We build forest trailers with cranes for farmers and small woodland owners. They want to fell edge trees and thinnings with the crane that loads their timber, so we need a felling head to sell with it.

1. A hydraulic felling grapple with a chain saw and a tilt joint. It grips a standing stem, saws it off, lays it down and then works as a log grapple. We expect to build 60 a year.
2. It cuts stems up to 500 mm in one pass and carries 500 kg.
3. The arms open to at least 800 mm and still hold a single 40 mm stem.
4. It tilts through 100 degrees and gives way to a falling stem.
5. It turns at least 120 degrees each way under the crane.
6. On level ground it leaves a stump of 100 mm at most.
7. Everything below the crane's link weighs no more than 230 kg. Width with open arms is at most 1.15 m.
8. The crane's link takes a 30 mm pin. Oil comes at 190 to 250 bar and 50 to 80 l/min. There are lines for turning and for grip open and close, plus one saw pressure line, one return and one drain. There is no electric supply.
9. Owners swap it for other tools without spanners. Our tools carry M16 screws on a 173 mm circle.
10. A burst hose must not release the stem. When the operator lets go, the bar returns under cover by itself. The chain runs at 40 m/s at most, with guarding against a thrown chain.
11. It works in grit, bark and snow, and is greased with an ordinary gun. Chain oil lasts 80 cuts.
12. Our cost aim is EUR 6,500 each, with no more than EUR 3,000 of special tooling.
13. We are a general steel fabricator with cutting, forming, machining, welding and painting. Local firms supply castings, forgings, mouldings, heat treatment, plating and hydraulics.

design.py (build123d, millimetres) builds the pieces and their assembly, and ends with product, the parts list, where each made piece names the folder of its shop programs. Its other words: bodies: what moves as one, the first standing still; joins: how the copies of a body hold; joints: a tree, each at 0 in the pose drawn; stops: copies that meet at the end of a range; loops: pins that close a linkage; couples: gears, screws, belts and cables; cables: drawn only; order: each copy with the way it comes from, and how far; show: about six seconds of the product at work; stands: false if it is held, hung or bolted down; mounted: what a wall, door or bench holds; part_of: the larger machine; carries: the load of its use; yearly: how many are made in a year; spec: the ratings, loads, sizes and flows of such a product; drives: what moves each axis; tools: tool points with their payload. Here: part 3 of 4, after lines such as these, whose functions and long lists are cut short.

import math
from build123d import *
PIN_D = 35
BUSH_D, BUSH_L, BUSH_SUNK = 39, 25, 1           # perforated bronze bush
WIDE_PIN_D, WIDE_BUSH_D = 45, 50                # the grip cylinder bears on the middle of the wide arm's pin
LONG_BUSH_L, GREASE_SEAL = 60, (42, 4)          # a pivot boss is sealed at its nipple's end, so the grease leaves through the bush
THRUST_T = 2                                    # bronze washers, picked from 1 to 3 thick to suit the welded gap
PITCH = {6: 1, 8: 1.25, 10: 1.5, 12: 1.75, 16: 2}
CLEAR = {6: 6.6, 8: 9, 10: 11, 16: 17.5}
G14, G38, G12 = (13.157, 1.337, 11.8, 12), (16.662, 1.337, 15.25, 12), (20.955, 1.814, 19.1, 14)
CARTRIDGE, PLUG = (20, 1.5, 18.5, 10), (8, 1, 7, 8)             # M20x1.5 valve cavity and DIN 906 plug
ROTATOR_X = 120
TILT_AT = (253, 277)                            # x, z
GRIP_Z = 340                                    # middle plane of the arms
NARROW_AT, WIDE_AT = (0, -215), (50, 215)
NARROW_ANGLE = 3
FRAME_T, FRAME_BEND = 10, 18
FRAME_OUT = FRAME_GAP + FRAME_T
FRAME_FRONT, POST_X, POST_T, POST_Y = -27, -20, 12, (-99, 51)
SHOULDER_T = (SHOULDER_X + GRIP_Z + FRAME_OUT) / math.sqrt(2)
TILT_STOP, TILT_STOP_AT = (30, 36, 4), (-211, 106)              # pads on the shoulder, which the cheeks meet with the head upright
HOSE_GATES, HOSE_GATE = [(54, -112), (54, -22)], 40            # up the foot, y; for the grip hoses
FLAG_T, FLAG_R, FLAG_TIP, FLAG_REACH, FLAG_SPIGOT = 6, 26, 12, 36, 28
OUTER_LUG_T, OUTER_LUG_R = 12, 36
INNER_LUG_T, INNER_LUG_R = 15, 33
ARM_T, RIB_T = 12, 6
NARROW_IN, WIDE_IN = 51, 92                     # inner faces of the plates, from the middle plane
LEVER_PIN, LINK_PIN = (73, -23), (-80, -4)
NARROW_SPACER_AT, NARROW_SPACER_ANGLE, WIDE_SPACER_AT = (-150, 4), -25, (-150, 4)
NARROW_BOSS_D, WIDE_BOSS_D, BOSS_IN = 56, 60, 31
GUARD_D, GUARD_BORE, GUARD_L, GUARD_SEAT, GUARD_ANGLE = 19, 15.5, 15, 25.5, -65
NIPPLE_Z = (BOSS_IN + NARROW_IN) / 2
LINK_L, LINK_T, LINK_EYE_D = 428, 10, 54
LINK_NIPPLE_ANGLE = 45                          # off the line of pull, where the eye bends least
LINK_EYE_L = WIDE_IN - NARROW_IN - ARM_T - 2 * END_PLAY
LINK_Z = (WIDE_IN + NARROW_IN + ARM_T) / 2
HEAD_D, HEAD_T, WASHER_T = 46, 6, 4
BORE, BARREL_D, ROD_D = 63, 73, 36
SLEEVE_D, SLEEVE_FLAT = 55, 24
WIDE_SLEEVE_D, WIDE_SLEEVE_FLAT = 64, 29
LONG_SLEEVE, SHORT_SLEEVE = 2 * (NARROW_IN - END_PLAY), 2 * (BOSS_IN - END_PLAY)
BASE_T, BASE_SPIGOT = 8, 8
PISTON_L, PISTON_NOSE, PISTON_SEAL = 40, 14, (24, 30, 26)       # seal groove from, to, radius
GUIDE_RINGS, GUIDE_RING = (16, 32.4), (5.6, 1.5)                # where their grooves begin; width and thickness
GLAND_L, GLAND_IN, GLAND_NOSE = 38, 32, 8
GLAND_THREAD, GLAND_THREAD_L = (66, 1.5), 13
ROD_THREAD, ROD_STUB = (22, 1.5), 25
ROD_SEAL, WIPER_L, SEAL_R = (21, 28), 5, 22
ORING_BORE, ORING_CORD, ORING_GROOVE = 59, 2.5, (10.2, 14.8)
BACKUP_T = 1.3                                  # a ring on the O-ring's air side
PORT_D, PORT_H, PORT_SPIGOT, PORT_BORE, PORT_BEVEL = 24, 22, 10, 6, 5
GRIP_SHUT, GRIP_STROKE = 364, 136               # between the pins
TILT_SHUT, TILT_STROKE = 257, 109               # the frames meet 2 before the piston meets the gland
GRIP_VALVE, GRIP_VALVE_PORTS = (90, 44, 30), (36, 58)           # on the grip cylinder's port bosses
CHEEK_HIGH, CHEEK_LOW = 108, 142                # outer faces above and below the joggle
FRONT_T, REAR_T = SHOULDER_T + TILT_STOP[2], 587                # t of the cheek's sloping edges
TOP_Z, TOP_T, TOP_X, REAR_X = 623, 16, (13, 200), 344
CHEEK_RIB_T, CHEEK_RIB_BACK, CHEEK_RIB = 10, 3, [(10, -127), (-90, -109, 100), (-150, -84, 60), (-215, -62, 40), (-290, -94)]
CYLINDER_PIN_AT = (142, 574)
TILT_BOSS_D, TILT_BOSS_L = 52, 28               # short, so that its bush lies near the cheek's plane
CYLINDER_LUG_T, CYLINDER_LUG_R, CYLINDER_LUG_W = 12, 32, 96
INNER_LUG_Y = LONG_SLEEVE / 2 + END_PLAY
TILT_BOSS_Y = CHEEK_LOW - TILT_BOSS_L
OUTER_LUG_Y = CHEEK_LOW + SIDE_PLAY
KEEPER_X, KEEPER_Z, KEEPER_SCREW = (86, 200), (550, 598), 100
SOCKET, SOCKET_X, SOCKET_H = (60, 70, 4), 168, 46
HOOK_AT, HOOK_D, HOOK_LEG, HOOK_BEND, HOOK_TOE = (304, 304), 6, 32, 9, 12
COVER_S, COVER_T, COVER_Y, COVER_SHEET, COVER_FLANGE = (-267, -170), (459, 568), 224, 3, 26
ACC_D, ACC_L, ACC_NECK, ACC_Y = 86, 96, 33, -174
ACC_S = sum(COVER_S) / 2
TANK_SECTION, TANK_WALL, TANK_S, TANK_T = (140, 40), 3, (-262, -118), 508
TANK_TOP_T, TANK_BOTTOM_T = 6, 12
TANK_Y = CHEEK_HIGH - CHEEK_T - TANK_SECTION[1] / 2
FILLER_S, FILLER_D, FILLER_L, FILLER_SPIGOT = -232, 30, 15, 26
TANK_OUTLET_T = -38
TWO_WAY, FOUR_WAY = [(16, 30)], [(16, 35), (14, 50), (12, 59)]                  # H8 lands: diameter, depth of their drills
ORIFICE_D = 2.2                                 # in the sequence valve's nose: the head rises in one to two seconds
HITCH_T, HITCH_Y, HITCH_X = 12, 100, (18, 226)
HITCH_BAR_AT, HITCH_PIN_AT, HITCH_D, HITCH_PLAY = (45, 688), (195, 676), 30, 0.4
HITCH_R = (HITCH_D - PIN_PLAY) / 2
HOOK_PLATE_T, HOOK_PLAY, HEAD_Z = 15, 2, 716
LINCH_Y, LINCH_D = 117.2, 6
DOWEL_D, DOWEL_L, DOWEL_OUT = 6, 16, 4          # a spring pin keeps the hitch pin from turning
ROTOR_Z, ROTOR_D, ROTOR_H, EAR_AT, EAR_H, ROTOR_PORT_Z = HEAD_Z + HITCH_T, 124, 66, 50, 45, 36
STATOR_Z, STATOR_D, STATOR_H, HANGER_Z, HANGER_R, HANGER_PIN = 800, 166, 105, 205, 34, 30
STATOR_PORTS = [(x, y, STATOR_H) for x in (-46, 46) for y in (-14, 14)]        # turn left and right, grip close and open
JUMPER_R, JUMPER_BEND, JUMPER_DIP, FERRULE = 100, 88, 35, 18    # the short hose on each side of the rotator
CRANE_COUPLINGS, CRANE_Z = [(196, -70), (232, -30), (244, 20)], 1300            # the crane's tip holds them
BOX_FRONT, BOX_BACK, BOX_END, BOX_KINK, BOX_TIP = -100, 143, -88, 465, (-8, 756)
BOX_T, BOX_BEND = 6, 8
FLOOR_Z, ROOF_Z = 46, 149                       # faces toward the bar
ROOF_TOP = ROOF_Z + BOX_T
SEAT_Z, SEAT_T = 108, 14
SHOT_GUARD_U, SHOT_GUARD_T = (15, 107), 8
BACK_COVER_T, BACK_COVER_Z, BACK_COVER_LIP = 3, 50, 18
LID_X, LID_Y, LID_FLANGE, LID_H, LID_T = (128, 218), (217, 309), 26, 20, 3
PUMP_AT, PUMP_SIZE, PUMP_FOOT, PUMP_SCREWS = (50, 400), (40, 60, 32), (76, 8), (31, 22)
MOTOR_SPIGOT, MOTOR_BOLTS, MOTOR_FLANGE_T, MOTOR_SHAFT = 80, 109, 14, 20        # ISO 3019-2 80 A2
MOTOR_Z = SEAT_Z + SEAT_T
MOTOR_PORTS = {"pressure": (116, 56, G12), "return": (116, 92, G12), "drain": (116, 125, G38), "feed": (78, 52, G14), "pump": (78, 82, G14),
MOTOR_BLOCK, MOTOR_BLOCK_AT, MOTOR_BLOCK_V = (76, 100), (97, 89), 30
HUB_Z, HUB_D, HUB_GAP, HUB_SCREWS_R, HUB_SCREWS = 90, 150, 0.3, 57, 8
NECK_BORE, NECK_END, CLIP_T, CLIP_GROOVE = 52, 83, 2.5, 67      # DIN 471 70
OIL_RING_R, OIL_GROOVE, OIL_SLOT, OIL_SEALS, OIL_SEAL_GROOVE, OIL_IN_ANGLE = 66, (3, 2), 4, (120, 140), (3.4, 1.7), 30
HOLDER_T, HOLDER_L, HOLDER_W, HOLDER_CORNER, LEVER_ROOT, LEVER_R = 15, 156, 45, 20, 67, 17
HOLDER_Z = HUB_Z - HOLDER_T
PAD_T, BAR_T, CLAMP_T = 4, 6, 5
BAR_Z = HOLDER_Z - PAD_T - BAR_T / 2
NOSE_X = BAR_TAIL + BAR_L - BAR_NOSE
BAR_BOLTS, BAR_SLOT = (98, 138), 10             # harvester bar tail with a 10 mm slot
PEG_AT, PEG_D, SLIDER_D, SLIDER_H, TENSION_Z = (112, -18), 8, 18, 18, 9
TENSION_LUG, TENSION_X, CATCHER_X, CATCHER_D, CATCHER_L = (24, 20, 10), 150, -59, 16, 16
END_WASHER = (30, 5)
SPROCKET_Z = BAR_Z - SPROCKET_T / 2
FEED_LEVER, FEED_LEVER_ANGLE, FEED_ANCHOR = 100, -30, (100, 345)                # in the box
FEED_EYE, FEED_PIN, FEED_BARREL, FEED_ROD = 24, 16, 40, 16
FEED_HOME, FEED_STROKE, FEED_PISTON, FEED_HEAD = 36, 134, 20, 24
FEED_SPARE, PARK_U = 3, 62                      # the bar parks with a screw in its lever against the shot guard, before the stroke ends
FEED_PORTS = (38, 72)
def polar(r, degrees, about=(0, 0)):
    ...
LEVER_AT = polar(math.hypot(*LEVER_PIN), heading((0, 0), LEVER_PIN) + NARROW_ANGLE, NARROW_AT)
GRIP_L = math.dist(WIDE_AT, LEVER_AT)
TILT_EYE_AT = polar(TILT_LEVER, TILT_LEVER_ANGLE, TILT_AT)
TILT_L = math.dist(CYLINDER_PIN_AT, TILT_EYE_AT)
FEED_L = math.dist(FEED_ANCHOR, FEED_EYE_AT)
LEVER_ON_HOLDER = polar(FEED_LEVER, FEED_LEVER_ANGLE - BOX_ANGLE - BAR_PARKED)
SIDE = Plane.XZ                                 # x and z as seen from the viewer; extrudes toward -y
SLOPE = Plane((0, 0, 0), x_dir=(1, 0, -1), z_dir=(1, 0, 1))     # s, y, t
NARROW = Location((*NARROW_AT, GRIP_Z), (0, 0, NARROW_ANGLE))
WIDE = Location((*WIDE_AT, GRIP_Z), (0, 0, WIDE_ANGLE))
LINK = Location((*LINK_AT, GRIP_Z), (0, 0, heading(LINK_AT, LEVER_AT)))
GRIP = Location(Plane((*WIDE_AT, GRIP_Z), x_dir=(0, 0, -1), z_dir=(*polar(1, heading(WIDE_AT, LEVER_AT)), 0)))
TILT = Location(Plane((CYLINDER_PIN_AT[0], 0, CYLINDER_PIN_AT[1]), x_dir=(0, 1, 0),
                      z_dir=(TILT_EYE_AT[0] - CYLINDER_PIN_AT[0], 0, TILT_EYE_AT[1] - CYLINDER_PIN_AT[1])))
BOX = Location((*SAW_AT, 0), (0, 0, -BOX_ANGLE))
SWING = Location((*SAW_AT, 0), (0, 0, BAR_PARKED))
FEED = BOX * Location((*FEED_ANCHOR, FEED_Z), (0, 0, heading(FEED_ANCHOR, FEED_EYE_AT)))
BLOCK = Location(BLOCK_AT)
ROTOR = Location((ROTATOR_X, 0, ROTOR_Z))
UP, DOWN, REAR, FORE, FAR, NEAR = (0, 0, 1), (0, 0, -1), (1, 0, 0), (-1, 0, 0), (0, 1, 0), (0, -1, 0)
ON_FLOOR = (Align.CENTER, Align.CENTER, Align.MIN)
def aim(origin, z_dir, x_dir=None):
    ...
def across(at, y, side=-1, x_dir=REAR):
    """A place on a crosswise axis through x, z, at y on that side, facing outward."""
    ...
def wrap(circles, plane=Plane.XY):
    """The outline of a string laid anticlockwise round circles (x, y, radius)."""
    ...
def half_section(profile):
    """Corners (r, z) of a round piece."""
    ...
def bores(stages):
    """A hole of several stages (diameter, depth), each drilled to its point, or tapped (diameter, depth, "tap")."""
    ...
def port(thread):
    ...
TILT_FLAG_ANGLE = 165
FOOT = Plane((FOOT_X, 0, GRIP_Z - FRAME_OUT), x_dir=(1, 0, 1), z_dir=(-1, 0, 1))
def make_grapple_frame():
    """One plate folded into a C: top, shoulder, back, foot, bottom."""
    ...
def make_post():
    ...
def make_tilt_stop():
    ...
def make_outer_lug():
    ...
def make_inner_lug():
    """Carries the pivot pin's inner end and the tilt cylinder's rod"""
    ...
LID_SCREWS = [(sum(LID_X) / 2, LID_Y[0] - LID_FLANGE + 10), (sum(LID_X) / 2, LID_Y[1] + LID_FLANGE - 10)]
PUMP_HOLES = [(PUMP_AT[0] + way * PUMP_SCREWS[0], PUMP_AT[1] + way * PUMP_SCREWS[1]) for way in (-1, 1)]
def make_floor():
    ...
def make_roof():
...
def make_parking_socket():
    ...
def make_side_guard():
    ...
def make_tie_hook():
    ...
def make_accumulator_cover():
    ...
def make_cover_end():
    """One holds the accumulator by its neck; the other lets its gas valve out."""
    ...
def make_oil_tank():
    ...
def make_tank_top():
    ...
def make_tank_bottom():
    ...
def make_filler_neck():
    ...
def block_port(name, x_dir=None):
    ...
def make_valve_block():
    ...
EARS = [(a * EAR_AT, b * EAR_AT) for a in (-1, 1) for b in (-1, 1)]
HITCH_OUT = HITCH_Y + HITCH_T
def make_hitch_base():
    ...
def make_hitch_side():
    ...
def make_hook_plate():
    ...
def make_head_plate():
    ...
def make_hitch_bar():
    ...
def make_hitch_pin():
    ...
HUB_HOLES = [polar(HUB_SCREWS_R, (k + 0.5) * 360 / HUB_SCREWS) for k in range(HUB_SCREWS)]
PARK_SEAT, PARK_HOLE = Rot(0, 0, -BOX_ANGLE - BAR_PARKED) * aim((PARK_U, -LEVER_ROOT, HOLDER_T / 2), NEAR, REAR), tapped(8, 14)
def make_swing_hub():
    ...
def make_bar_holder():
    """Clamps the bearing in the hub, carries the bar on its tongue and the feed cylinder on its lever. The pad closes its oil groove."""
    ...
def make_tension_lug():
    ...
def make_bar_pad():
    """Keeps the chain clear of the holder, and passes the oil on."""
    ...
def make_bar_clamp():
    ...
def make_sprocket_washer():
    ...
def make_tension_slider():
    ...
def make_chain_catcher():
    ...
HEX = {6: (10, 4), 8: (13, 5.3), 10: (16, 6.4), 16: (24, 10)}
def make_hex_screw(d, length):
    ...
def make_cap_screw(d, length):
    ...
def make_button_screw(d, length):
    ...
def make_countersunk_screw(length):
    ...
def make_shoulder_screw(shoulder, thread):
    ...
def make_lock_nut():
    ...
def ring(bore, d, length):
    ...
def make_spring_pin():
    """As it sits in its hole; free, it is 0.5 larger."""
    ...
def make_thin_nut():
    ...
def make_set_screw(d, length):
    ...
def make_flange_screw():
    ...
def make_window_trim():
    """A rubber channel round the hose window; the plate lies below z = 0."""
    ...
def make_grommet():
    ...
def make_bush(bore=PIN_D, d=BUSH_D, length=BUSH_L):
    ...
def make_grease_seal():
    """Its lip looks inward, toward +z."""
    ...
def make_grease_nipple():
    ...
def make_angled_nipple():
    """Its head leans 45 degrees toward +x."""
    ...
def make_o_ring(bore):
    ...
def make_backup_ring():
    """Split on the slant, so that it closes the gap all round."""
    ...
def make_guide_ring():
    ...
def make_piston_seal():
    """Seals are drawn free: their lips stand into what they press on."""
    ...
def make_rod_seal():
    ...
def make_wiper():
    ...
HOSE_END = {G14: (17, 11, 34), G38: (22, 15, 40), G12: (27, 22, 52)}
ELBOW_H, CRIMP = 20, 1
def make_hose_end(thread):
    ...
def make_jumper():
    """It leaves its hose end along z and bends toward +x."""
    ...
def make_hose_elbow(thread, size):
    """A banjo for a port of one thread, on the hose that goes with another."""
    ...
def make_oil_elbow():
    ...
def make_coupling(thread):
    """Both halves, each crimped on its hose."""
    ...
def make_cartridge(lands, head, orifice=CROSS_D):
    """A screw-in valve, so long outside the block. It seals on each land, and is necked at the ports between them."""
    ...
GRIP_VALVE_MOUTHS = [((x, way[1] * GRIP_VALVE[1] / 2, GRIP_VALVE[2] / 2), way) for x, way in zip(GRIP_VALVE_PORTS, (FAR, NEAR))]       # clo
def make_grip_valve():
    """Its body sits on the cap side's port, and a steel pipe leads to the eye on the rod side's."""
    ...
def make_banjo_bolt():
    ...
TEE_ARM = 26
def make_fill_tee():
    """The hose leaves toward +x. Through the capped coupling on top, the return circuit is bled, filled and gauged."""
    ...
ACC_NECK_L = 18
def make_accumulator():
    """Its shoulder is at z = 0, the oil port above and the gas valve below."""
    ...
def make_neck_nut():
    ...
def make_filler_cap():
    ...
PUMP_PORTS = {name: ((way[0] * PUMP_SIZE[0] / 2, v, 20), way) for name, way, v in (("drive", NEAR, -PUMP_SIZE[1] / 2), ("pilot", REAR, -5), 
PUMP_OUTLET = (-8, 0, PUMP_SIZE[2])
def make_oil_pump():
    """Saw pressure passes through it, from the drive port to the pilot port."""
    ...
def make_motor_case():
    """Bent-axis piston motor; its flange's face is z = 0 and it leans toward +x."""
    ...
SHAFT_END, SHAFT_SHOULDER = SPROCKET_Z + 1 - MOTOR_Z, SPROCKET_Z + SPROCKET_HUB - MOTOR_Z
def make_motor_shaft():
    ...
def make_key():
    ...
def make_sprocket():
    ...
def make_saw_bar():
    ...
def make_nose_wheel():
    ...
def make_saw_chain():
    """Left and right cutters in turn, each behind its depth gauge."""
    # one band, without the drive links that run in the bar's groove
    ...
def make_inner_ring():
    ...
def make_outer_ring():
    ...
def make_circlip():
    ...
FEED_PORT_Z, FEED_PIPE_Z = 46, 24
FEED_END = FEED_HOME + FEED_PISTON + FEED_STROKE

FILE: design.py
def make_feed_barrel():
    """Along x from its anchor pin. Both ports look up near the pin, where they move least; a pipe leads from the second to the rod side."""
    inlets = (FEED_PORTS[0], FEED_END - 3)
    with BuildPart() as case:
        Cylinder(15, FEED_EYE)
        with Locations((14, 0, 0)):
            Box(24, 22, FEED_EYE)
        with Locations(aim((22, 0, 0), REAR)):
            Cylinder(FEED_BARREL / 2, FEED_END + FEED_HEAD - 22, align=ON_FLOOR)
        with Locations(*[(x, 0, 0) for x in FEED_PORTS]):
            Cylinder(10, FEED_PORT_Z, align=ON_FLOOR)
        with Locations((inlets[1], 0, 0)):
            Cylinder(8, FEED_PIPE_Z + 7, align=ON_FLOOR)
        with Locations(aim((FEED_PORTS[1], 0, FEED_PIPE_Z + 1), REAR)):
            Cylinder(4, inlets[1] - FEED_PORTS[1], align=ON_FLOOR)
            Cylinder(2, inlets[1] - FEED_PORTS[1], align=ON_FLOOR, mode=Mode.SUBTRACT)
        with Locations(*[(x, 0, FEED_PORT_Z) for x in FEED_PORTS]):
            add(bores(port(G14)), mode=Mode.SUBTRACT)
        with Locations(*[(x, 0, FEED_PIPE_Z + 4) for x in inlets]):
            Hole(2.5, FEED_PIPE_Z)
        with Locations(aim((FEED_HOME, 0, 0), REAR)):
            Cylinder(16, FEED_END - FEED_HOME, align=ON_FLOOR, mode=Mode.SUBTRACT)
            Cylinder(FEED_ROD / 2 + 0.03, 300, align=ON_FLOOR, mode=Mode.SUBTRACT)
        Hole(FEED_PIN / 2)
    return case.part


def make_feed_rod():
    piston = FEED_END - FEED_SPARE - FEED_PISTON
    with BuildPart() as rod:
        with Locations(aim((piston, 0, 0), REAR)):
            Cylinder(15.97, FEED_PISTON, align=ON_FLOOR)
            Cylinder(FEED_ROD / 2, FEED_L - piston, align=ON_FLOOR)
        with Locations((FEED_L, 0, 0)):
            Cylinder(14, FEED_EYE)
            Hole(FEED_PIN / 2)
    return rod.part


def make_rotator_rotor():
    with BuildPart() as rotor:
        Cylinder(ROTOR_D / 2, ROTOR_H, align=ON_FLOOR)
        Box(44, ROTOR_D + 16, ROTOR_H - 8, align=ON_FLOOR)
        with Locations(*EARS):
            Cylinder(17, EAR_H, align=ON_FLOOR)
        with Locations(*[(x, y, EAR_H) for x, y in EARS]):
            Cylinder(17, ROTOR_H, align=ON_FLOOR, mode=Mode.SUBTRACT)
            Hole(CLEAR[16] / 2)
        neck = STATOR_Z - ROTOR_Z
        revolve(half_section([(0, 0), (45, 0), (45, neck + 30), (60, neck + 30), (60, neck + 70), (0, neck + 70)]), Axis.Z)
        with Locations(*[aim((0, side * (ROTOR_D / 2 + 8), ROTOR_PORT_Z), (0, side, 0)) for side in (-1, 1)]):
            add(bores(port(G38)), mode=Mode.SUBTRACT)
        with Locations(aim((-ROTOR_D / 2, 0, ROTOR_PORT_Z), FORE)):
            Hole(11, 20)
    return rotor.part


def make_rotator_stator():
    r = STATOR_D / 2
    with BuildPart() as stator:
        revolve(half_section([(45.05, 0), (r - 12, 0), (r, 14), (r, 62), (r + 12, 62), (r + 12, 84), (r - 6, 84), (r - 20, STATOR_H), (0, STATOR_H),
                              (0, 70.1), (60.1, 70.1), (60.1, 29.9), (45.05, 29.9)]), Axis.Z)
        for y in (37, -57):
            extrude(wrap([(-48, STATOR_H - 2, 0), (48, STATOR_H - 2, 0), (0, HANGER_Z, HANGER_R)], SIDE.offset(y)), 20, dir=NEAR)
        with Locations(aim((0, 0, HANGER_Z), FAR)):
            Cylinder(HANGER_PIN / 2, 200, mode=Mode.SUBTRACT)
        with Locations(*STATOR_PORTS):
            add(bores(port(G38)), mode=Mode.SUBTRACT)
        with Locations((0, 0, 84)):
            with PolarLocations(r + 3, 10):
                Cylinder(7, 8, align=ON_FLOOR)
    return stator.part


def make_linch_pin():
    with BuildPart() as pin:
        revolve(half_section([(0, -20), (LINCH_D / 2, -19), (LINCH_D / 2, HITCH_R), (5, HITCH_R), (5, HITCH_R + 12), (0, HITCH_R + 12)]), Axis.Z)
        add(make_linch_ring(), mode=Mode.SUBTRACT)
    return pin.part


def make_linch_ring():
    """Sprung in the pin's head; it snaps over the end of the hitch pin."""
    with BuildPart() as clip:
        with Locations(aim((0, LINCH_D / 2 + 1.2, 3), FAR)):
            Torus(HITCH_R + 4.2, 1.2)
    return clip.part


# ================================================================ where the copies stand
SIDES = (-1, 1)


def upright(at, y):
    """For a plate that is drawn in x and z: it reaches from y toward the viewer."""
    return aim((at[0], y, at[1]), NEAR, REAR)


def both(y, t, at=(0, 0)):
    """Two such plates, t thick, with their inner faces y from the middle."""
    return [upright(at, -y), upright(at, y + t)]


def layers(place, inner, t):
    """A lower and an upper plate of an arm."""
    return [place * Pos(0, 0, -inner - t), place * Pos(0, 0, inner)]


def bushes(places, length):
    ends = [(length - BUSH_L) / 2] if length < 2 * BUSH_L else [BUSH_SUNK, length - BUSH_SUNK - BUSH_L]
    return [place * Pos(0, 0, z) for place in places for z in ends]


GUARD_WAY = (*polar(1, GUARD_ANGLE - NARROW_ANGLE), 0)
PIVOT_BOSSES = [NARROW * aim((0, 0, side * BOSS_IN), (0, 0, side), GUARD_WAY) for side in SIDES]
LEVER_BOSSES = [NARROW * aim((*LEVER_PIN, side * BOSS_IN), (0, 0, side), GUARD_WAY) for side in SIDES]
GUARDS = [place * aim((GUARD_SEAT, 0, NIPPLE_Z - BOSS_IN), REAR) for place in PIVOT_BOSSES + LEVER_BOSSES]
WIDE_BOSSES = [WIDE * aim((0, 0, side * NARROW_IN), (0, 0, side), REAR) for side in SIDES]
LINK_EYES = [LINK * Location((x, 0, side * LINK_Z - LINK_EYE_L / 2), (0, 0, end + LINK_NIPPLE_ANGLE)) for side in SIDES for x, end in ((0, 180), (LINK_L, 0))]
TILT_BOSSES = [across(TILT_AT, TILT_BOSS_Y, side) for side in SIDES]
BASES = [GRIP * Pos(0, 0, WIDE_SLEEVE_FLAT), TILT * Pos(0, 0, SLEEVE_FLAT)]
BARRELS = [place * Pos(0, 0, BASE_T) for place in BASES]
PISTONS = [place * Pos(0, 0, BASE_SPIGOT + out) for place, out in zip(BARRELS, (GRIP_L - GRIP_SHUT, TILT_L - TILT_SHUT))]
GLANDS = [place * Pos(0, 0, barrel_length(stroke) - GLAND_IN) for place, stroke in zip(BARRELS, (GRIP_STROKE, TILT_STROKE))]
PORTS = [place * aim((0, BARREL_D / 2, z), FAR, UP) for place, stroke in zip(BARRELS, (GRIP_STROKE, TILT_STROKE)) for z in barrel_ports(stroke)]
GRIP_VALVE_AT = PORTS[0] * Pos(0, 0, PORT_H)
WIDE_SLEEVE = GRIP * aim((0, 0, 0), REAR, DOWN)
LONG_SLEEVES = [TILT * aim((0, 0, 0), REAR, DOWN), TILT * aim((0, 0, TILT_L), FORE, UP)]
SHORT_SLEEVES = [GRIP * aim((0, 0, GRIP_L), FORE, UP)]
BUSHES = [*bushes(LEVER_BOSSES, LEVER_BOSS_L), *bushes(LINK_EYES, LINK_EYE_L), *bushes([place * Pos(0, 0, -LONG_SLEEVE / 2) for place in LONG_SLEEVES], LONG_SLEEVE),
          *bushes([place * Pos(0, 0, -SHORT_SLEEVE / 2) for place in SHORT_SLEEVES], SHORT_SLEEVE), *bushes(TILT_BOSSES, TILT_BOSS_L)]
WIDE_BUSHES = [*bushes(WIDE_BOSSES, WIDE_BOSS_L), *bushes([WIDE_SLEEVE * Pos(0, 0, -LONG_SLEEVE / 2)], LONG_SLEEVE)]
LONG_BUSHES = [place * Pos(0, 0, PIVOT_BOSS_L - BUSH_SUNK - LONG_BUSH_L) for place in PIVOT_BOSSES]
THRUST_WASHERS = [*[place * Pos(0, 0, PIVOT_BOSS_L) for place in PIVOT_BOSSES], *[place * Pos(0, 0, TILT_BOSS_L) for place in TILT_BOSSES]]
FLAG_WAY = (polar(1, TILT_FLAG_ANGLE)[0], 0, polar(1, TILT_FLAG_ANGLE)[1])
ARM_PINS = [Pos(*at, GRIP_Z + FRAME_OUT) for at in (NARROW_AT, WIDE_AT)]
TILT_PINS = [across(TILT_AT, OUTER_LUG_Y + OUTER_LUG_T, side, FLAG_WAY) for side in SIDES]
NIPPLES = [*GUARDS, *[place * aim((WIDE_BOSS_D / 2, 0, WIDE_NIPPLE_Z), REAR) for place in WIDE_BOSSES],
           *[place * aim((LINK_EYE_D / 2, 0, LINK_EYE_L / 2), REAR) for place in LINK_EYES],
           WIDE_SLEEVE * aim((0, WIDE_SLEEVE_D / 2, 0), FAR), *[place * aim((0, SLEEVE_D / 2, 0), FAR) for place in LONG_SLEEVES[1:] + SHORT_SLEEVES],
           *[place * Pos(0, 0, FLAG_T) for place in TILT_PINS]]
ANGLED_NIPPLE = LONG_SLEEVES[0] * aim((0, SLEEVE_D / 2, 0), FAR, Vector(FORE).rotate(Axis.Y, 30))      # it looks at the hose window
GROMMETS = [Location(FOOT) * Pos(*at, FRAME_T) for at in HOSE_GATES]
LEVER_PIN_AT = Pos(*LEVER_AT, GRIP_Z + LEVER_PIN_L / 2)
ROD_PIN_AT = across(TILT_EYE_AT, ROD_PIN_L / 2)
PIN_WASHERS = [place * aim((0, 0, -length), DOWN) for place, length in ((LEVER_PIN_AT, LEVER_PIN_L), (ROD_PIN_AT, ROD_PIN_L))]
LINK_PINS = [WIDE * aim((*LINK_PIN, side * (WIDE_IN + ARM_T)), (0, 0, side)) for side in SIDES]
TANK = Location(SLOPE) * aim((TANK_S[0], TANK_Y, TANK_T), REAR, UP)
TANK_BOTTOM = TANK * Pos(0, 0, TANK_S[1] - TANK_S[0])
FILLER = TANK * aim((TANK_SECTION[0] / 2, 0, FILLER_S - TANK_S[0]), REAR)
ACCUMULATOR = Location(SLOPE) * Pos(ACC_S, ACC_Y, COVER_T[1] - COVER_SHEET)
FILL_TEE = ACCUMULATOR * Location((0, 0, ACC_NECK_L), (0, 0, 90))
CHEEK_RIBS = [Location(SLOPE) * Location((0, 0, FRONT_T + CHEEK_RIB_BACK + CHEEK_RIB_T / 2), (turn, 0, 0)) for turn in (0, 180)]
PLUGS = [block_port(f"{name} plug") for name in ("tank", "cap")]
MOTOR = BOX * Pos(0, 0, MOTOR_Z)
PUMP = BOX * Pos(*PUMP_AT, ROOF_TOP)
OIL_ELBOWS = [PUMP * Location(PUMP_OUTLET, (0, 0, -90)), MOTOR * Location((*OIL_IN, 0), (0, 0, 90))]
PARK = SWING * Pos(0, 0, HOLDER_Z) * PARK_SEAT
OIL_SEAL_AT = SWING * Pos(0, 0, SEAT_Z - (HUB_GAP + OIL_SEAL_GROOVE[1]) / 2)
LINCH = aim((HITCH_PIN_AT[0], -LINCH_Y, HITCH_PIN_AT[1]), UP, FORE)
CLAMP_Z = BAR_Z - BAR_T / 2 - CLAMP_T


def motor_port(name):
    u, z, thread = MOTOR_PORTS[name]
    return MOTOR * aim((u, MOTOR_BLOCK_V, z), FAR)


ENDS_12 = [motor_port("pressure"), motor_port("return")]
ENDS_38 = [block_port("open in", REAR), block_port("open out", REAR), motor_port("drain"), *[ROTOR * aim((0, side * (ROTOR_D / 2 + 8), ROTOR_PORT_Z), (0, side, 0)) for side in SIDES]]
ENDS_14 = [*map(block_port, ("tilt rod", "pilot", "tank")), TANK_BOTTOM * Pos(TANK_OUTLET_T, 0, TANK_BOTTOM_T), FILL_TEE * aim((TEE_ARM, 0, ELBOW_H), REAR),
           *map(motor_port, ("feed", "pump", "tank")), *[PUMP * aim(*mouth) for mouth in PUMP_PORTS.values()]]
ELBOWS_38 = [GRIP_VALVE_AT * aim(*mouth, REAR) for mouth in GRIP_VALVE_MOUTHS]
TILT_ELBOWS = [place * Location((0, 0, PORT_H), (0, 0, turn)) for place, turn in zip(PORTS[2:], (-25, 149))]
ELBOWS_14 = [block_port("tilt cap", REAR) * Rot(0, 0, 115), *[FEED * Location((x, 0, FEED_PORT_Z), (0, 0, turn)) for x, turn in zip(FEED_PORTS, (109, -31))]]
JUMPERS = [ROTOR * aim((0, side * (ROTOR_D / 2 + 8 + HOSE_END[G38][2]), ROTOR_PORT_Z), (0, side, 0), Vector(REAR).rotate(Axis.Y, JUMPER_DIP)) for side in SIDES]
COUPLINGS = [*[place * Pos(JUMPER_R, 0) * Rot(0, JUMPER_BEND, 0) * Pos(-JUMPER_R, 0) for place in JUMPERS],
             *[aim((*at, CRANE_Z), DOWN) for at in CRANE_COUPLINGS]]

if __name__ == "__main__":
    hex_8x12, hex_8x16, hex_10x16, hex_10x30 = (make_hex_screw(d, length) for d, length in ((8, 12), (8, 16), (10, 16), (10, 30)))
    hex_16x25, hex_16x30, hex_16x80 = (make_hex_screw(16, length) for length in (25, 30, 80))
    button_10x16, hex_6x16, cap_10x25, sunk_6x25 = make_button_screw(10, 16), make_hex_screw(6, 16), make_cap_screw(10, 25), make_countersunk_screw(25)
    flange_6x10, lock_nut, bush, nipple, flag, coupling = make_flange_screw(), make_lock_nut(), make_bush(), make_grease_nipple(), make_flag(), make_coupling(G38)
    end_12, end_38, end_14, elbow_38, elbow_14 = make_hose_end(G12), make_hose_end(G38), make_hose_end(G14), make_hose_elbow(G38, G38), make_hose_elbow(G14, G14)

    def copies(piece, places):
        return [place * piece for place in places]

    assembly = Compound(children=[
        Pos(ROTATOR_X, 0, STATOR_Z) * make_rotator_stator(),  # Rotator stator-1
        ROTOR * make_rotator_rotor(),  # Rotator rotor-1
        Pos(ROTATOR_X, 0, HEAD_Z) * make_head_plate(),  # Hitch head plate-1
        *copies(make_hook_plate(), both(HITCH_Y - HOOK_PLAY - HOOK_PLATE_T, HOOK_PLATE_T)),  # Hook plate
        *copies(hex_16x80, [aim((ROTATOR_X + x, y, HEAD_Z), DOWN) for x, y in EARS]),  # Rotor bolt
        *copies(lock_nut, [ROTOR * Pos(x, y, EAR_H) for x, y in EARS]),  # Lock nut
        Pos(0, 0, TOP_Z) * make_hitch_base(),  # Hitch base-1
        *copies(make_hitch_side(), both(HITCH_Y, HITCH_T)),  # Hitch side
        upright(HITCH_BAR_AT, 0) * make_hitch_bar(),  # Hitch bar-1
        across(HITCH_PIN_AT, HITCH_OUT, 1) * make_hitch_pin(),  # Hitch pin-1
        across(HITCH_PIN_AT, HITCH_OUT, 1) * aim((HITCH_D / 2 + DOWEL_OUT, 0, -HITCH_T / 2), FORE) * make_spring_pin(),  # Spring pin-1
        LINCH * make_linch_pin(),  # Linch pin-1

        LINCH * make_linch_ring(),  # Linch pin clip-1
        *copies(hex_16x30, [Pos(*at, TOP_Z + HITCH_T) for at in HITCH_HOLES]),  # Hitch screw
        Location() * make_right_cheek(),  # Right cheek-1
        Location() * make_left_cheek(),  # Left cheek-1
        *copies(make_cheek_rib(), CHEEK_RIBS),  # Cheek rib
        Pos(0, 0, TOP_Z - TOP_T) * make_top_plate(),  # Top plate-1
        Location() * make_front_plate(),  # Front plate-1
        Location() * make_back_plate(),  # Back plate-1
        *copies(make_tilt_boss(), TILT_BOSSES),  # Tilt boss
        *copies(make_cylinder_lug(), both(INNER_LUG_Y, CYLINDER_LUG_T, CYLINDER_PIN_AT)),  # Cylinder lug
        Location(SLOPE) * Pos(0, 0, REAR_T) * make_window_trim(),  # Window trim-1
        Pos(0, CHEEK_LOW, 0) * make_side_guard(),  # Side guard-1
        *copies(make_tie_hook(), [upright(HOOK_AT, side * (CHEEK_LOW + HOOK_D / 2)) for side in SIDES]),  # Tie hook
        TANK * make_oil_tank(),  # Oil tank-1
        TANK * Pos(0, 0, -TANK_TOP_T) * make_tank_top(),  # Tank top-1
        TANK_BOTTOM * make_tank_bottom(),  # Tank bottom-1
        FILLER * make_filler_neck(),  # Filler neck-1
        FILLER * Pos(0, 0, FILLER_L) * make_filler_cap(),  # Filler cap-1
        BLOCK * make_valve_block(),  # Valve block-1
        block_port("sequence") * make_cartridge(TWO_WAY, 38, ORIFICE_D),  # Sequence valve-1
        block_port("relief", UP) * make_cartridge(TWO_WAY, 14),  # Relief valve-1
        block_port("float", UP) * make_cartridge(FOUR_WAY, 14),  # Float valve-1
        *copies(make_set_screw(PLUG[0], PLUG[3]), PLUGS),  # Block plug
        *copies(hex_8x16, BLOCK_SCREWS),  # Block screw
        Location() * make_accumulator_cover(),  # Accumulator cover-1
        *copies(make_cover_end(), [Location(SLOPE) * Pos(0, 0, t) for t in (COVER_T[0], COVER_T[1] - COVER_SHEET)]),  # Cover end
        ACCUMULATOR * make_accumulator(),  # Accumulator-1
        ACCUMULATOR * Pos(0, 0, COVER_SHEET) * make_neck_nut(),  # Neck nut-1
        FILL_TEE * make_fill_tee(),  # Fill tee-1
        *copies(hex_8x12, COVER_SCREWS),  # Cover screw
        across(CYLINDER_PIN_AT, CHEEK_HIGH, 1) * make_cylinder_pin(),  # Cylinder pin-1
        upright(CYLINDER_PIN_AT, CHEEK_HIGH + FLAG_T) * make_keeper_plate(),  # Keeper plate-1
        Pos(SOCKET_X, CHEEK_HIGH + FLAG_T + SOCKET[1] / 2, CYLINDER_PIN_AT[1] - SOCKET_H / 2) * make_parking_socket(),  # Parking socket-1
        across((KEEPER_SCREW, CYLINDER_PIN_AT[1]), CHEEK_HIGH + FLAG_T, 1) * hex_10x16,  # Flag screw-1
        Location() * make_grapple_frame(),  # Grapple frame-1
        aim((POST_X, sum(POST_Y) / 2, GRIP_Z), FORE, FAR) * make_post(),  # Post-1
        *copies(make_tilt_stop(), [Location(SLOPE) * Pos(TILT_STOP_AT[0], side * TILT_STOP_AT[1], SHOULDER_T) for side in SIDES]),  # Tilt stop
        *copies(make_grommet(), GROMMETS),  # Grommet
        *copies(make_outer_lug(), both(OUTER_LUG_Y, OUTER_LUG_T, TILT_AT)),  # Outer lug
        *copies(make_inner_lug(), both(INNER_LUG_Y, INNER_LUG_T, TILT_AT)),  # Inner lug
        ARM_PINS[0] * make_arm_pin(),  # Arm pin-1
        ARM_PINS[1] * make_wide_arm_pin(),  # Wide arm pin-1
        *copies(make_tilt_pin(), TILT_PINS),  # Tilt pin
        *copies(flag, ARM_PINS + TILT_PINS),  # Flag
        *copies(button_10x16, [place * Pos(FLAG_REACH, 0, FLAG_T) for place in ARM_PINS]),  # Button screw
        *copies(hex_10x16, [place * Pos(FLAG_REACH, 0, FLAG_T) for place in TILT_PINS]),  # Flag screw
        ROD_PIN_AT * make_rod_pin(),  # Rod pin-1
        BOX * Pos(0, 0, FLOOR_Z - BOX_T) * make_floor(),  # Box floor-1
        BOX * Pos(0, 0, ROOF_Z) * make_roof(),  # Box roof-1
        BOX * make_box_wall(),  # Box wall-1
        BOX * make_skirt(),  # Skirt-1
        BOX * upright((SHOT_GUARD_U[0], FLOOR_Z), BOX_END + SHOT_GUARD_T) * make_shot_guard(),  # Shot guard-1
        BOX * Pos(0, 0, ROOF_TOP) * make_front_beam(),  # Front beam-1
        BOX * Pos(0, 0, ROOF_TOP) * make_rear_beam(),  # Rear beam-1
        MOTOR * make_motor_pot(),  # Motor pot-1
        BOX * make_motor_seat(),  # Motor seat-1
        BOX * Pos(*FEED_ANCHOR, FLOOR_Z) * make_anchor_post(),  # Anchor post-1
        BOX * Pos(*FEED_ANCHOR, ANCHOR_TOP) * make_anchor_sleeve(),  # Anchor sleeve-1
        BOX * Pos(*FEED_ANCHOR, ROOF_TOP) * make_shoulder_screw(ROOF_TOP - HUB_Z, 18),  # Anchor screw-1
        BOX * make_back_cover(),  # Back cover-1
        BOX * upright((0, 0), BOX_END + BACK_COVER_T) * make_hood_side(),  # Hood side-1
        *copies(flange_6x10, [BOX * place for place in BACK_SCREWS]),  # Flange screw
        Pos(0, 0, ROOF_TOP) * make_roof_lid(),  # Roof lid-1
        *copies(flange_6x10, [Pos(*at, ROOF_TOP + LID_T) for at in LID_SCREWS]),  # Flange screw
        PUMP * make_oil_pump(),  # Oil pump-1
        *copies(hex_6x16, [BOX * Pos(*at, ROOF_TOP + PUMP_FOOT[1]) for at in PUMP_HOLES]),  # Pump screw
        MOTOR * make_motor_case(),  # Saw motor-1
        MOTOR * make_motor_shaft(),  # Motor shaft-1
        *copies(cap_10x25, [MOTOR * Pos(*at, MOTOR_FLANGE_T) for at in MOTOR_HOLES]),  # Motor screw
        MOTOR * Pos(MOTOR_SHAFT / 2 - 3.5, 0, SHAFT_END + 2) * make_key(),  # Key-1
        BOX * Pos(0, 0, SPROCKET_Z) * make_sprocket(),  # Sprocket-1
        BOX * Pos(0, 0, SPROCKET_Z - END_WASHER[1]) * make_sprocket_washer(),  # Sprocket washer-1
        BOX * aim((0, 0, SPROCKET_Z - END_WASHER[1]), DOWN) * make_hex_screw(8, 20),  # Sprocket screw-1
        BOX * Pos(0, 0, HUB_Z) * make_inner_ring(),  # Bearing inner ring-1
        BOX * Pos(0, 0, HUB_Z) * make_outer_ring(),  # Bearing outer ring-1
        BOX * Pos(0, 0, HUB_Z - CLIP_T) * make_circlip(),  # Circlip-1
        SWING * Pos(0, 0, HUB_Z) * make_swing_hub(),  # Swing hub-1
        OIL_SEAL_AT * make_o_ring(OIL_SEALS[0]),  # Inner oil seal-1
        OIL_SEAL_AT * make_o_ring(OIL_SEALS[1]),  # Outer oil seal-1
        SWING * Pos(0, 0, HOLDER_Z) * make_bar_holder(),  # Bar holder-1
        PARK * Pos(0, 0, -LEVER_ROOT - BOX_END - SHOT_GUARD_T - HEX[8][1]) * hex_8x16,  # Park screw-1
        PARK * make_thin_nut(),  # Park nut-1
        *copies(sunk_6x25, [SWING * aim((*at, HOLDER_Z), DOWN) for at in HUB_HOLES]),  # Hub screw
        SWING * aim((TENSION_X - TENSION_LUG[2], PEG_AT[1], HUB_Z), REAR, FAR) * make_tension_lug(),  # Tension lug-1
        SWING * Pos(*PEG_AT, HUB_Z) * make_tension_slider(),  # Tension slider-1
        SWING * aim((TENSION_X, PEG_AT[1], HUB_Z + TENSION_Z), REAR, FAR) * make_hex_screw(8, 50),  # Tension screw-1
        SWING * Pos(CATCHER_X, 0, HOLDER_Z - CATCHER_L) * make_chain_catcher(),  # Chain catcher-1
        SWING * aim((CATCHER_X, 0, HOLDER_Z - CATCHER_L), DOWN) * make_hex_screw(8, 25),  # Catcher screw-1
        *copies(make_oil_elbow(), OIL_ELBOWS),  # Oil elbow
        SWING * Pos(0, 0, HOLDER_Z - PAD_T) * make_bar_pad(),  # Bar pad-1
        SWING * Pos(0, 0, BAR_Z) * make_saw_bar(),  # Saw bar-1
        SWING * Pos(NOSE_X, 0, BAR_Z - 1) * make_nose_wheel(),  # Nose wheel-1
        SWING * Pos(0, 0, BAR_Z) * make_saw_chain(),  # Saw chain-1
        SWING * Pos(0, 0, CLAMP_Z) * make_bar_clamp(),  # Bar clamp-1
        *copies(hex_10x30, [SWING * aim((x, 0, CLAMP_Z), DOWN) for x in BAR_BOLTS]),  # Bar bolt
        SWING * Pos(*LEVER_ON_HOLDER, ANCHOR_TOP) * make_shoulder_screw(25, 18),  # Feed pin-1
        FEED * make_feed_barrel(),  # Feed barrel-1
        FEED * make_feed_rod(),  # Feed rod-1
        *copies(make_narrow_plate(), layers(NARROW, NARROW_IN, ARM_T)),  # Narrow arm plate
        *copies(make_narrow_rib(), layers(NARROW, NARROW_IN + ARM_T, RIB_T)),  # Narrow arm rib
        NARROW * Location((*NARROW_SPACER_AT, 0), (0, 0, NARROW_SPACER_ANGLE)) * make_narrow_spacer(),  # Narrow arm spacer-1
        *copies(make_pivot_boss(), PIVOT_BOSSES),  # Pivot boss
        *copies(make_lever_boss(), LEVER_BOSSES),  # Lever boss
        *copies(make_nipple_guard(), GUARDS),  # Nipple guard
        LEVER_PIN_AT * make_lever_pin(),  # Lever pin-1
        *copies(make_pin_washer(), PIN_WASHERS),  # Pin washer
        *copies(hex_16x25, [place * Pos(0, 0, WASHER_T) for place in PIN_WASHERS]),  # Pin screw
        *copies(make_wide_plate(), layers(WIDE, WIDE_IN, ARM_T)),  # Wide arm plate
        *copies(make_wide_rib(), layers(WIDE, WIDE_IN + ARM_T, RIB_T)),  # Wide arm rib
        *copies(make_fork_plate(), layers(WIDE, NARROW_IN, ARM_T)),  # Fork plate
        WIDE * Pos(*WIDE_SPACER_AT) * make_wide_spacer(),  # Wide arm spacer-1
        *copies(make_wide_boss(), WIDE_BOSSES),  # Wide boss
        *copies(make_link_pin(), LINK_PINS),  # Link pin
        *copies(lock_nut, [place * aim((0, 0, -LINK_PIN_L - ARM_T), DOWN) for place in LINK_PINS]),  # Lock nut
        *copies(make_link(), [LINK * Pos(0, 0, side * LINK_Z) for side in SIDES]),  # Link
        *copies(make_link_eye(), LINK_EYES),  # Link eye
        WIDE_SLEEVE * make_wide_sleeve(),  # Wide sleeve-1
        *copies(make_long_sleeve(), LONG_SLEEVES),  # Long sleeve
        *copies(make_short_sleeve(), SHORT_SLEEVES),  # Short sleeve
        *copies(make_cylinder_base(), BASES),  # Cylinder base
        BARRELS[0] * make_grip_barrel(),  # Grip barrel-1
        BARRELS[1] * make_tilt_barrel(),  # Tilt barrel-1
        *copies(make_port_boss(), PORTS),  # Port boss
        GRIP_VALVE_AT * make_grip_valve(),  # Grip check valve-1
        *copies(make_banjo_bolt(), [place * Pos(0, 0, PORT_H + GRIP_VALVE[2]) for place in PORTS[:2]]),  # Banjo bolt
        *copies(make_gland(), GLANDS),  # Gland
        *copies(make_o_ring(ORING_BORE), [place * Pos(0, 0, (sum(ORING_GROOVE) - BACKUP_T) / 2) for place in GLANDS]),  # Gland O-ring
        *copies(make_backup_ring(), [place * Pos(0, 0, ORING_GROOVE[1] - BACKUP_T) for place in GLANDS]),  # Back-up ring
        *copies(make_rod_seal(), [place * Pos(0, 0, ROD_SEAL[0] + 0.2) for place in GLANDS]),  # Rod seal
        *copies(make_wiper(), [place * Pos(0, 0, GLAND_L - WIPER_L) for place in GLANDS]),  # Wiper
        *copies(make_piston(), PISTONS),  # Piston
        *copies(make_piston_seal(), [place * Pos(0, 0, PISTON_SEAL[0] + 0.1) for place in PISTONS]),  # Piston seal
        *copies(make_guide_ring(), [place * Pos(0, 0, z + 0.1) for place in PISTONS for z in GUIDE_RINGS]),  # Guide ring
        PISTONS[0] * Pos(0, 0, PISTON_L) * make_grip_rod(),  # Grip rod-1
        PISTONS[1] * Pos(0, 0, PISTON_L) * make_tilt_rod(),  # Tilt rod-1
        *copies(bush, BUSHES),  # Bush
        *copies(make_bush(WIDE_PIN_D, WIDE_BUSH_D), WIDE_BUSHES),  # Wide bush
        *copies(make_bush(length=LONG_BUSH_L), LONG_BUSHES),  # Long bush
        *copies(make_grease_seal(), PIVOT_BOSSES),  # Grease seal
        *copies(ring(PIN_D + 0.2, NARROW_BOSS_D, THRUST_T), THRUST_WASHERS),  # Thrust washer
        *copies(ring(WIDE_PIN_D + 0.2, WIDE_BOSS_D, THRUST_T), [place * Pos(0, 0, WIDE_BOSS_L) for place in WIDE_BOSSES]),  # Wide thrust washer
        *copies(nipple, NIPPLES),  # Grease nipple
        ANGLED_NIPPLE * make_angled_nipple(),  # Angled nipple-1
        *copies(end_12, ENDS_12),  # Hose end 12
        *copies(end_38, ENDS_38),  # Hose end 10
        *copies(end_14, ENDS_14),  # Hose end 6
        *copies(elbow_38, ELBOWS_38),  # Hose elbow 10
        *copies(elbow_14, ELBOWS_14),  # Hose elbow 6
        *copies(make_hose_elbow(G38, G14), TILT_ELBOWS),  # Tilt elbow
        *copies(make_jumper(), JUMPERS),  # Rotator hose
        COUPLINGS[0] * coupling,  # Sleeved coupling-1
        *copies(coupling, COUPLINGS[1::3]),  # Coupling 10
        *copies(make_coupling(G12), COUPLINGS[2:4]),  # Coupling 12
    ])


# ================================================================ product
GREY, BLACK, DARK, ZINC = "#c4cad3 paint", "black paint", "blackened steel", "zinc steel"
PLATE, WEAR_PLATE, SHEET, PIN_STEEL = "structural steel S355", "wear steel 450 HB", "mild steel S235", "alloy steel 42CrMo4"


def n(name, *numbers):
    """Names of copies."""
    return [f"{name}-{k}" for k in numbers or (1,)]


def one(*names):
    return [f"{name}-1" for name in names]


def made(material, finish, *names):
    return {name: {"folder": name.lower().replace(" ", "_"), "material": material, "finish": finish} for name in names}


def thread(male, size, start, end):
    return {"male": male, "d": size[0], "pitch": size[1], "from": list(start), "to": list(end)}


def stub(size, length=None):
    return [thread(True, size, (0, 0, 0), (0, 0, -(length or size[3])))]


def socket(size, at, way):
    return thread(False, size, at, Vector(at) - Vector(way) * (size[3] + 2))


def bought(name, finish, grams, material="steel", **more):
    return {"bought": name, "finish": finish, "material": material, "grams": grams, **more}


def welds(first, *others):
    return [[first, other, "weld"] for other in others]


def put(names, way=UP, travel=150, **more):
    return {"put": [names] if isinstance(names, str) else names, "from": list(way), "travel": travel, **more}


def start(name):
    return {"put": [name]}


def along(place, way=UP):
    return tuple(round(v, 6) for v in (place * Pos(way)).position - place.position)


def move(way, far):
    return [far * v for v in way]


def at(place, point=(0, 0, 0)):
    return list((place * Pos(point)).position)


def each(name, numbers, places, travel=40):
    """One step for each copy, along its own axis."""
    return [put(f"{name}-{k}", along(place), travel) for k, place in zip(numbers, places)]


ROTATOR, MOTOR_UNIT = "hydraulic rotator, vane motor 1100 Nm, 45 kN, with two through passages", "bent-axis piston saw motor 10 cm3 350 bar, with port block, anti-cavitation valve, and feed valve that reduces to 80 bar and throttles"
FEED_UNIT, BAR_UNIT, BEARING_UNIT = f"hydraulic cylinder 32/16 x {FEED_STROKE}, 160 bar, both ports at the base", "harvester bar 640 mm, 2 mm gauge, with nose sprocket", "sealed crossed roller bearing RB 7013 UU 70x100x13, static moment 1160 Nm"
LINCH_UNIT = "linch pin DIN 11023 6x42 with its spring clip"
pieces = {
    **made(PLATE, GREY, "Right cheek", "Left cheek", "Cheek rib", "Top plate", "Front plate", "Back plate", "Tilt boss", "Cylinder lug", "Grapple frame", "Post", "Tilt stop", "Outer lug", "Inner lug",
           "Box floor", "Box roof", "Box wall", "Skirt", "Shot guard", "Front beam", "Rear beam", "Motor pot", "Motor seat", "Anchor post", "Anchor sleeve",
           "Narrow arm spacer", "Pivot boss", "Lever boss", "Nipple guard", "Fork plate", "Wide arm spacer", "Wide boss", "Link eye"),
    **made(WEAR_PLATE, GREY, "Narrow arm plate", "Narrow arm rib", "Wide arm plate", "Wide arm rib", "Link"),
    **made(SHEET, GREY, "Side guard", "Tie hook", "Oil tank", "Tank top", "Tank bottom", "Filler neck", "Accumulator cover", "Cover end", "Back cover", "Hood side", "Roof lid"),
    **made(PLATE, BLACK, "Hitch head plate", "Hook plate", "Hitch base", "Hitch side", "Hitch bar", "Long sleeve", "Short sleeve", "Wide sleeve", "Cylinder base", "Grip barrel", "Tilt barrel", "Port boss"),
    **made(PLATE, BLACK, "Flag", "Keeper plate", "Parking socket", "Bar holder", "Tension lug", "Bar pad", "Bar clamp"),
    **made(PIN_STEEL, DARK, "Arm pin", "Wide arm pin", "Tilt pin", "Cylinder pin", "Lever pin", "Rod pin", "Link pin", "Hitch pin", "Tension slider"),
    **made("steel C45", DARK, "Swing hub", "Chain catcher"),
    **made("steel C45", ZINC, "Valve block"),
    **made(PLATE, ZINC, "Pin washer", "Sprocket washer"),
    **made("ductile iron", DARK, "Gland", "Piston"),
    **made(PLATE, "chrome", "Grip rod", "Tilt rod"),
    "Rotator stator": bought(ROTATOR, BLACK, 14000, threads=[socket(G38, place, UP) for place in STATOR_PORTS]),
    "Rotator rotor": bought(ROTATOR, BLACK, 9000, threads=[socket(G38, (0, side * (ROTOR_D / 2 + 8), ROTOR_PORT_Z), (0, side, 0)) for side in SIDES]),
    "Saw motor": bought(MOTOR_UNIT, BLACK, 7400, threads=[socket(size, (u, MOTOR_BLOCK_V, z), FAR) for u, z, size in MOTOR_PORTS.values()]),
    "Motor shaft": bought(MOTOR_UNIT, "steel", 290, threads=[{**thread(False, (8, PITCH[8]), (0, 0, SHAFT_END), (0, 0, SHAFT_END + 16)), "left": True}]),
    "Feed barrel": bought(FEED_UNIT, BLACK, 1200, threads=[socket(G14, (x, 0, FEED_PORT_Z), UP) for x in FEED_PORTS]),
    "Feed rod": bought(FEED_UNIT, "chrome", 520),
    "Saw bar": bought(BAR_UNIT, "#1558c8 paint", 2120),
    "Nose wheel": bought(BAR_UNIT, "steel", 40),
    "Saw chain": bought("harvester saw chain 0.404 inch, 2 mm gauge, 78 drive links", DARK, 570),
    "Sprocket": bought("rim sprocket 0.404 inch, 12 teeth, 20 mm keyed bore, hardened", DARK, 330),
    "Key": bought("parallel key DIN 6885 6x6x16", "steel", 5),
    "Sprocket screw": bought("hexagon bolt DIN 933 M8x20, left-hand thread", ZINC, 12, threads=[{**stub((8, PITCH[8]), 20)[0], "left": True}]),
    "Bearing inner ring": bought(BEARING_UNIT, "steel", 150),
    "Bearing outer ring": bought(BEARING_UNIT, "steel", 200),
    "Circlip": bought("circlip DIN 471 70x2.5", DARK, 22, "spring steel", flexible=True),
    "Bush": bought("perforated wrapped bronze bush 35x39x25", "bronze", 45, "phosphor bronze"),
    "Wide bush": bought("perforated wrapped bronze bush 45x50x25", "bronze", 72, "phosphor bronze"),
    "Long bush": bought("wrapped bronze bush with grease grooves 35x39x60", "bronze", 118, "phosphor bronze"),
    "Grease seal": bought("lip seal in a steel case G 35x42x4", "black rubber", 4, "rubber NBR"),
    "Thrust washer": bought("bronze thrust washer 35x56x2", "bronze", 26, "phosphor bronze"),
    "Wide thrust washer": bought("bronze thrust washer 45x60x2", "bronze", 21, "phosphor bronze"),
    "Grease nipple": bought("grease nipple DIN 71412 A M6", "brass", 3, threads=stub((6, PITCH[6]), 5.4)),
    "Angled nipple": bought("grease nipple DIN 71412 B M6, 45 degrees", "brass", 7, threads=stub((6, PITCH[6]), 5.5)),
    "Spring pin": bought("slotted spring pin ISO 8752 6x16", DARK, 2, "spring steel"),
    "Flange screw": bought("serrated flange screw DIN 6921 M6x10", ZINC, 6, threads=stub((6, PITCH[6]), 10)),
    "Window trim": bought("edge protector strip for 6 mm plate, cut to length", "black rubber", 20, "rubber NBR"),
    "Grommet": bought("grommet 36 in a 40 hole, for 10 mm plate", "black rubber", 7, "rubber NBR"),
    "Gland O-ring": {"bought": f"ORING {ORING_BORE}x{ORING_CORD}", "material": "rubber NBR"},
    **{f"{name} oil seal": {"bought": f"ORING {bore}x{ORING_CORD}", "material": "rubber NBR"} for name, bore in zip(("Inner", "Outer"), OIL_SEALS)},
    "Back-up ring": bought("split PTFE back-up ring 59x63x1.3", "white plastic", 1, "PTFE", flexible=True),
    "Guide ring": bought("split piston guide ring 63x60x5.6", "black plastic", 4, "acetal (POM)", flexible=True),
    "Rod seal": bought("polyurethane rod seal 36x44x7", "blue rubber", 4, "TPU"),
    "Wiper": bought("polyurethane rod wiper in a steel case 36x44x5", "black rubber", 3, "TPU"),
    "Piston seal": bought("polyurethane piston seal 63x52x6", "blue rubber", 7, "TPU"),
    "Sequence valve": bought("air-vented poppet sequence valve cartridge with seals and a 2.2 mm orifice, set to 170 bar, M20x1.5", ZINC, 160, threads=stub(CARTRIDGE)),
    "Relief valve": bought("poppet relief valve cartridge with seals, set to 250 bar, M20x1.5", ZINC, 90, threads=stub(CARTRIDGE)),
    "Float valve": bought("detented 2/2 poppet valve cartridge with seals: a 40 bar pulse on one pilot opens it, 150 bar on the other shuts it, M20x1.5", ZINC, 120, threads=stub(CARTRIDGE)),
    "Block plug": bought("taper plug DIN 906 M8x1", ZINC, 2, threads=stub(PLUG)),
    "Grip check valve": bought("cylinder-mounted double pilot-operated check valve G3/8, 1:4.5, 350 bar, with its pipe and bonded seals", BLACK, 900,
                               threads=[socket(G38, *mouth) for mouth in GRIP_VALVE_MOUTHS]),
    "Banjo bolt": bought("banjo bolt G3/8", ZINC, 60, threads=[thread(True, G38, (0, 0, 2 - GRIP_VALVE[2]), (0, 0, -GRIP_VALVE[2] - G38[3]))]),
    "Fill tee": bought("swivel tee G1/4 with a capped fill and test coupling M16x2", ZINC, 150, threads=[*stub(G14), socket(G14, (TEE_ARM, 0, ELBOW_H), REAR)]),
    "Accumulator": bought("diaphragm accumulator 0.32 l, 210 bar, charged to 10 bar", BLACK, 1700,
                          threads=[thread(True, (ACC_NECK, 1.5), (0, 0, ACC_NECK_L), (0, 0, 0)), socket(G14, (0, 0, ACC_NECK_L), UP)]),
    "Neck nut": bought("lock nut M33x1.5", DARK, 50, threads=[thread(False, (ACC_NECK, 1.5), (0, 0, 0), (0, 0, 10))]),
    "Filler cap": bought("vented filler plug G1/2", "black plastic", 12, "PA6", threads=stub(G12)),
    "Oil pump": bought("chain oil dosing pump 6 ml a stroke, hydraulically driven, 250 bar, ports G1/4", ZINC, 620,
                       threads=[*[socket(G14, *mouth) for mouth in PUMP_PORTS.values()], thread(False, (6, PITCH[6]), PUMP_OUTLET, Vector(PUMP_OUTLET) - (0, 0, 8))]),
    "Oil elbow": bought("push-in elbow for 6 mm oil line, M6", "brass", 10, "brass", threads=stub((6, PITCH[6]), 6)),
    "Hose end 12": bought("crimped swivel hose end with captive seal G1/2, DN12", ZINC, 150, threads=stub(G12)),
    "Hose end 10": bought("crimped swivel hose end with captive seal G3/8, DN10", ZINC, 80, threads=stub(G38)),
    "Hose end 6": bought("crimped swivel hose end with captive seal G1/4, DN6", ZINC, 45, threads=stub(G14)),
    "Hose elbow 10": bought("banjo hose end with bonded seals G3/8, DN10", ZINC, 120, threads=stub(G38)),
    "Hose elbow 6": bought("banjo hose end with bonded seals G1/4, DN6", ZINC, 70, threads=stub(G14)),

    "Tilt elbow": bought("banjo hose end with bonded seals G3/8, DN6", ZINC, 100, threads=stub(G38)),
    "Rotator hose": bought("hydraulic hose EN 857 2SC DN10, 330 bar", "black rubber", 25, "rubber NBR"),
    "Sleeved coupling": bought("quick coupling ISO 7241-A 10 with its hose ends and sleeve", "black plastic", 330),
    "Coupling 10": bought("quick coupling ISO 7241-A 10 with its hose ends", ZINC, 320),
    "Coupling 12": bought("quick coupling ISO 7241-A 12.5 with its hose ends", ZINC, 460),
    "Linch pin": bought(LINCH_UNIT, "brass", 13),
    "Linch pin clip": bought(LINCH_UNIT, "brass", 5, "spring steel", flexible=True),
    "Anchor screw": bought("shoulder screw ISO 7379 16x65 M12", DARK, 150, threads=[thread(True, (12, PITCH[12]), (0, 0, -65), (0, 0, -83))]),
    "Feed pin": bought("shoulder screw ISO 7379 16x25 M12", DARK, 90, threads=[thread(True, (12, PITCH[12]), (0, 0, -25), (0, 0, -43))]),
    **{name: {"bought": size} for name, size in {
        "Rotor bolt": "ISO4017 M16x80", "Hitch screw": "ISO4017 M16x30", "Pin screw": "ISO4017 M16x25", "Lock nut": "ISO7040 M16", "Flag screw": "ISO4017 M10x16",
        "Bar bolt": "ISO4017 M10x30", "Motor screw": "ISO4762 M10x25", "Cover screw": "ISO4017 M8x12", "Block screw": "ISO4017 M8x16",
        "Tension screw": "ISO4017 M8x50", "Catcher screw": "ISO4017 M8x25", "Hub screw": "ISO10642 M6x25", "Pump screw": "ISO4017 M6x16",
        "Park screw": "ISO4017 M8x16", "Park nut": "ISO4035 M8"}.items()},
    "Button screw": {"bought": "ISO7380 M10x16", "finish": DARK},
}
for name, stroke in (("Grip", GRIP_STROKE), ("Tilt", TILT_STROKE)):
    pieces[f"{name} barrel"]["threads"] = [thread(False, GLAND_THREAD, (0, 0, barrel_length(stroke)), (0, 0, barrel_length(stroke) - GLAND_THREAD_L))]
    pieces[f"{name} rod"]["threads"] = [thread(True, ROD_THREAD, (0, 0, -3), (0, 0, -ROD_STUB))]
pieces["Gland"]["threads"] = [thread(True, GLAND_THREAD, (0, 0, GLAND_THREAD_Z), (0, 0, GLAND_IN - 3))]
pieces["Piston"]["threads"] = [thread(False, ROD_THREAD, (0, 0, PISTON_L), (0, 0, PISTON_L - ROD_STUB - 2))]

FRAME_WELDMENT = one("Grapple frame", "Post", "Box floor", "Box roof", "Box wall", "Skirt", "Shot guard", "Front beam", "Rear beam", "Motor pot", "Motor seat", "Anchor post", "Anchor sleeve") \
    + n("Outer lug", 1, 2) + n("Inner lug", 1, 2) + n("Tilt stop", 1, 2)
bodies = {
    "crane": n("Rotator stator") + n("Coupling 10", 2) + n("Coupling 12", 1, 2),
    "tilt frame": one("Rotator rotor", "Hitch head plate", "Hitch base", "Hitch bar", "Hitch pin", "Spring pin", "Window trim", "Linch pin", "Linch pin clip", "Right cheek", "Left cheek", "Top plate", "Front plate", "Back plate", "Side guard",
                      "Oil tank", "Tank top", "Tank bottom", "Filler neck", "Filler cap", "Valve block", "Sequence valve", "Relief valve", "Float valve", "Accumulator cover", "Accumulator", "Neck nut", "Fill tee",
                      "Cylinder pin", "Keeper plate", "Parking socket", "Flag screw", "Hose elbow 6", "Sleeved coupling", "Coupling 10")
    + [copy for name in ("Hook plate", "Hitch side", "Cheek rib", "Tilt boss", "Cylinder lug", "Tie hook", "Block screw", "Block plug", "Cover end", "Rotator hose") for copy in n(name, 1, 2)]
    + [copy for name in ("Rotor bolt", "Lock nut", "Hitch screw") for copy in n(name, 1, 2, 3, 4)] + n("Cover screw", 1, 2, 3) + n("Hose end 6", 1, 2, 3, 4, 5)
    + n("Bush", 13, 14) + n("Thrust washer", 3, 4) + n("Hose end 10", 1, 2, 4, 5),
    "grapple": FRAME_WELDMENT + one("Arm pin", "Wide arm pin", "Rod pin", "Anchor screw", "Back cover", "Hood side", "Roof lid", "Oil pump", "Saw motor", "Bearing inner ring", "Circlip")
    + [copy for name in ("Tilt pin", "Button screw", "Pump screw", "Motor screw", "Oil elbow", "Hose end 12", "Grommet") for copy in n(name, 1, 2)]
    + n("Flag", 1, 2, 3, 4) + n("Flag screw", 2, 3) + n("Flange screw", 1, 2, 3, 4, 5) + n("Pin washer", 2) + n("Pin screw", 2) + n("Grease nipple", 14, 15) + n("Hose end 10", 3) + n("Hose end 6", *range(6, 12)),
    "narrow arm": [copy for name in ("Narrow arm plate", "Narrow arm rib", "Pivot boss", "Lever boss", "Long bush", "Grease seal", "Thrust washer", "Bush") for copy in n(name, 1, 2)]
    + one("Narrow arm spacer", "Lever pin", "Pin washer", "Pin screw") + n("Nipple guard", 1, 2, 3, 4) + n("Grease nipple", 1, 2, 3, 4),
    "wide arm": [copy for name in ("Wide arm plate", "Wide arm rib", "Fork plate", "Wide boss", "Link pin", "Wide thrust washer") for copy in n(name, 1, 2)] + n("Wide arm spacer") + n("Lock nut", 5, 6)
    + n("Grease nipple", 5, 6) + n("Wide bush", 1, 2, 3, 4),
    "lower link": n("Link") + n("Link eye", 1, 2) + n("Bush", 3, 4) + n("Grease nipple", 7, 8),
    "upper link": n("Link", 2) + n("Link eye", 3, 4) + n("Bush", 5, 6) + n("Grease nipple", 9, 10),
    "grip barrel": one("Grip barrel", "Wide sleeve", "Cylinder base", "Gland", "Gland O-ring", "Back-up ring", "Rod seal", "Wiper", "Grip check valve")
    + [copy for name in ("Port boss", "Banjo bolt", "Hose elbow 10") for copy in n(name, 1, 2)] + n("Wide bush", 5, 6) + n("Grease nipple", 11),
    "grip rod": one("Grip rod", "Short sleeve", "Piston", "Piston seal") + n("Guide ring", 1, 2) + n("Bush", 11, 12) + n("Grease nipple", 13),
    "tilt barrel": one("Tilt barrel", "Long sleeve", "Angled nipple") + [f"{name}-2" for name in ("Cylinder base", "Gland", "Gland O-ring", "Back-up ring", "Rod seal", "Wiper")] + n("Port boss", 3, 4) + n("Tilt elbow", 1, 2)
    + n("Bush", 7, 8),
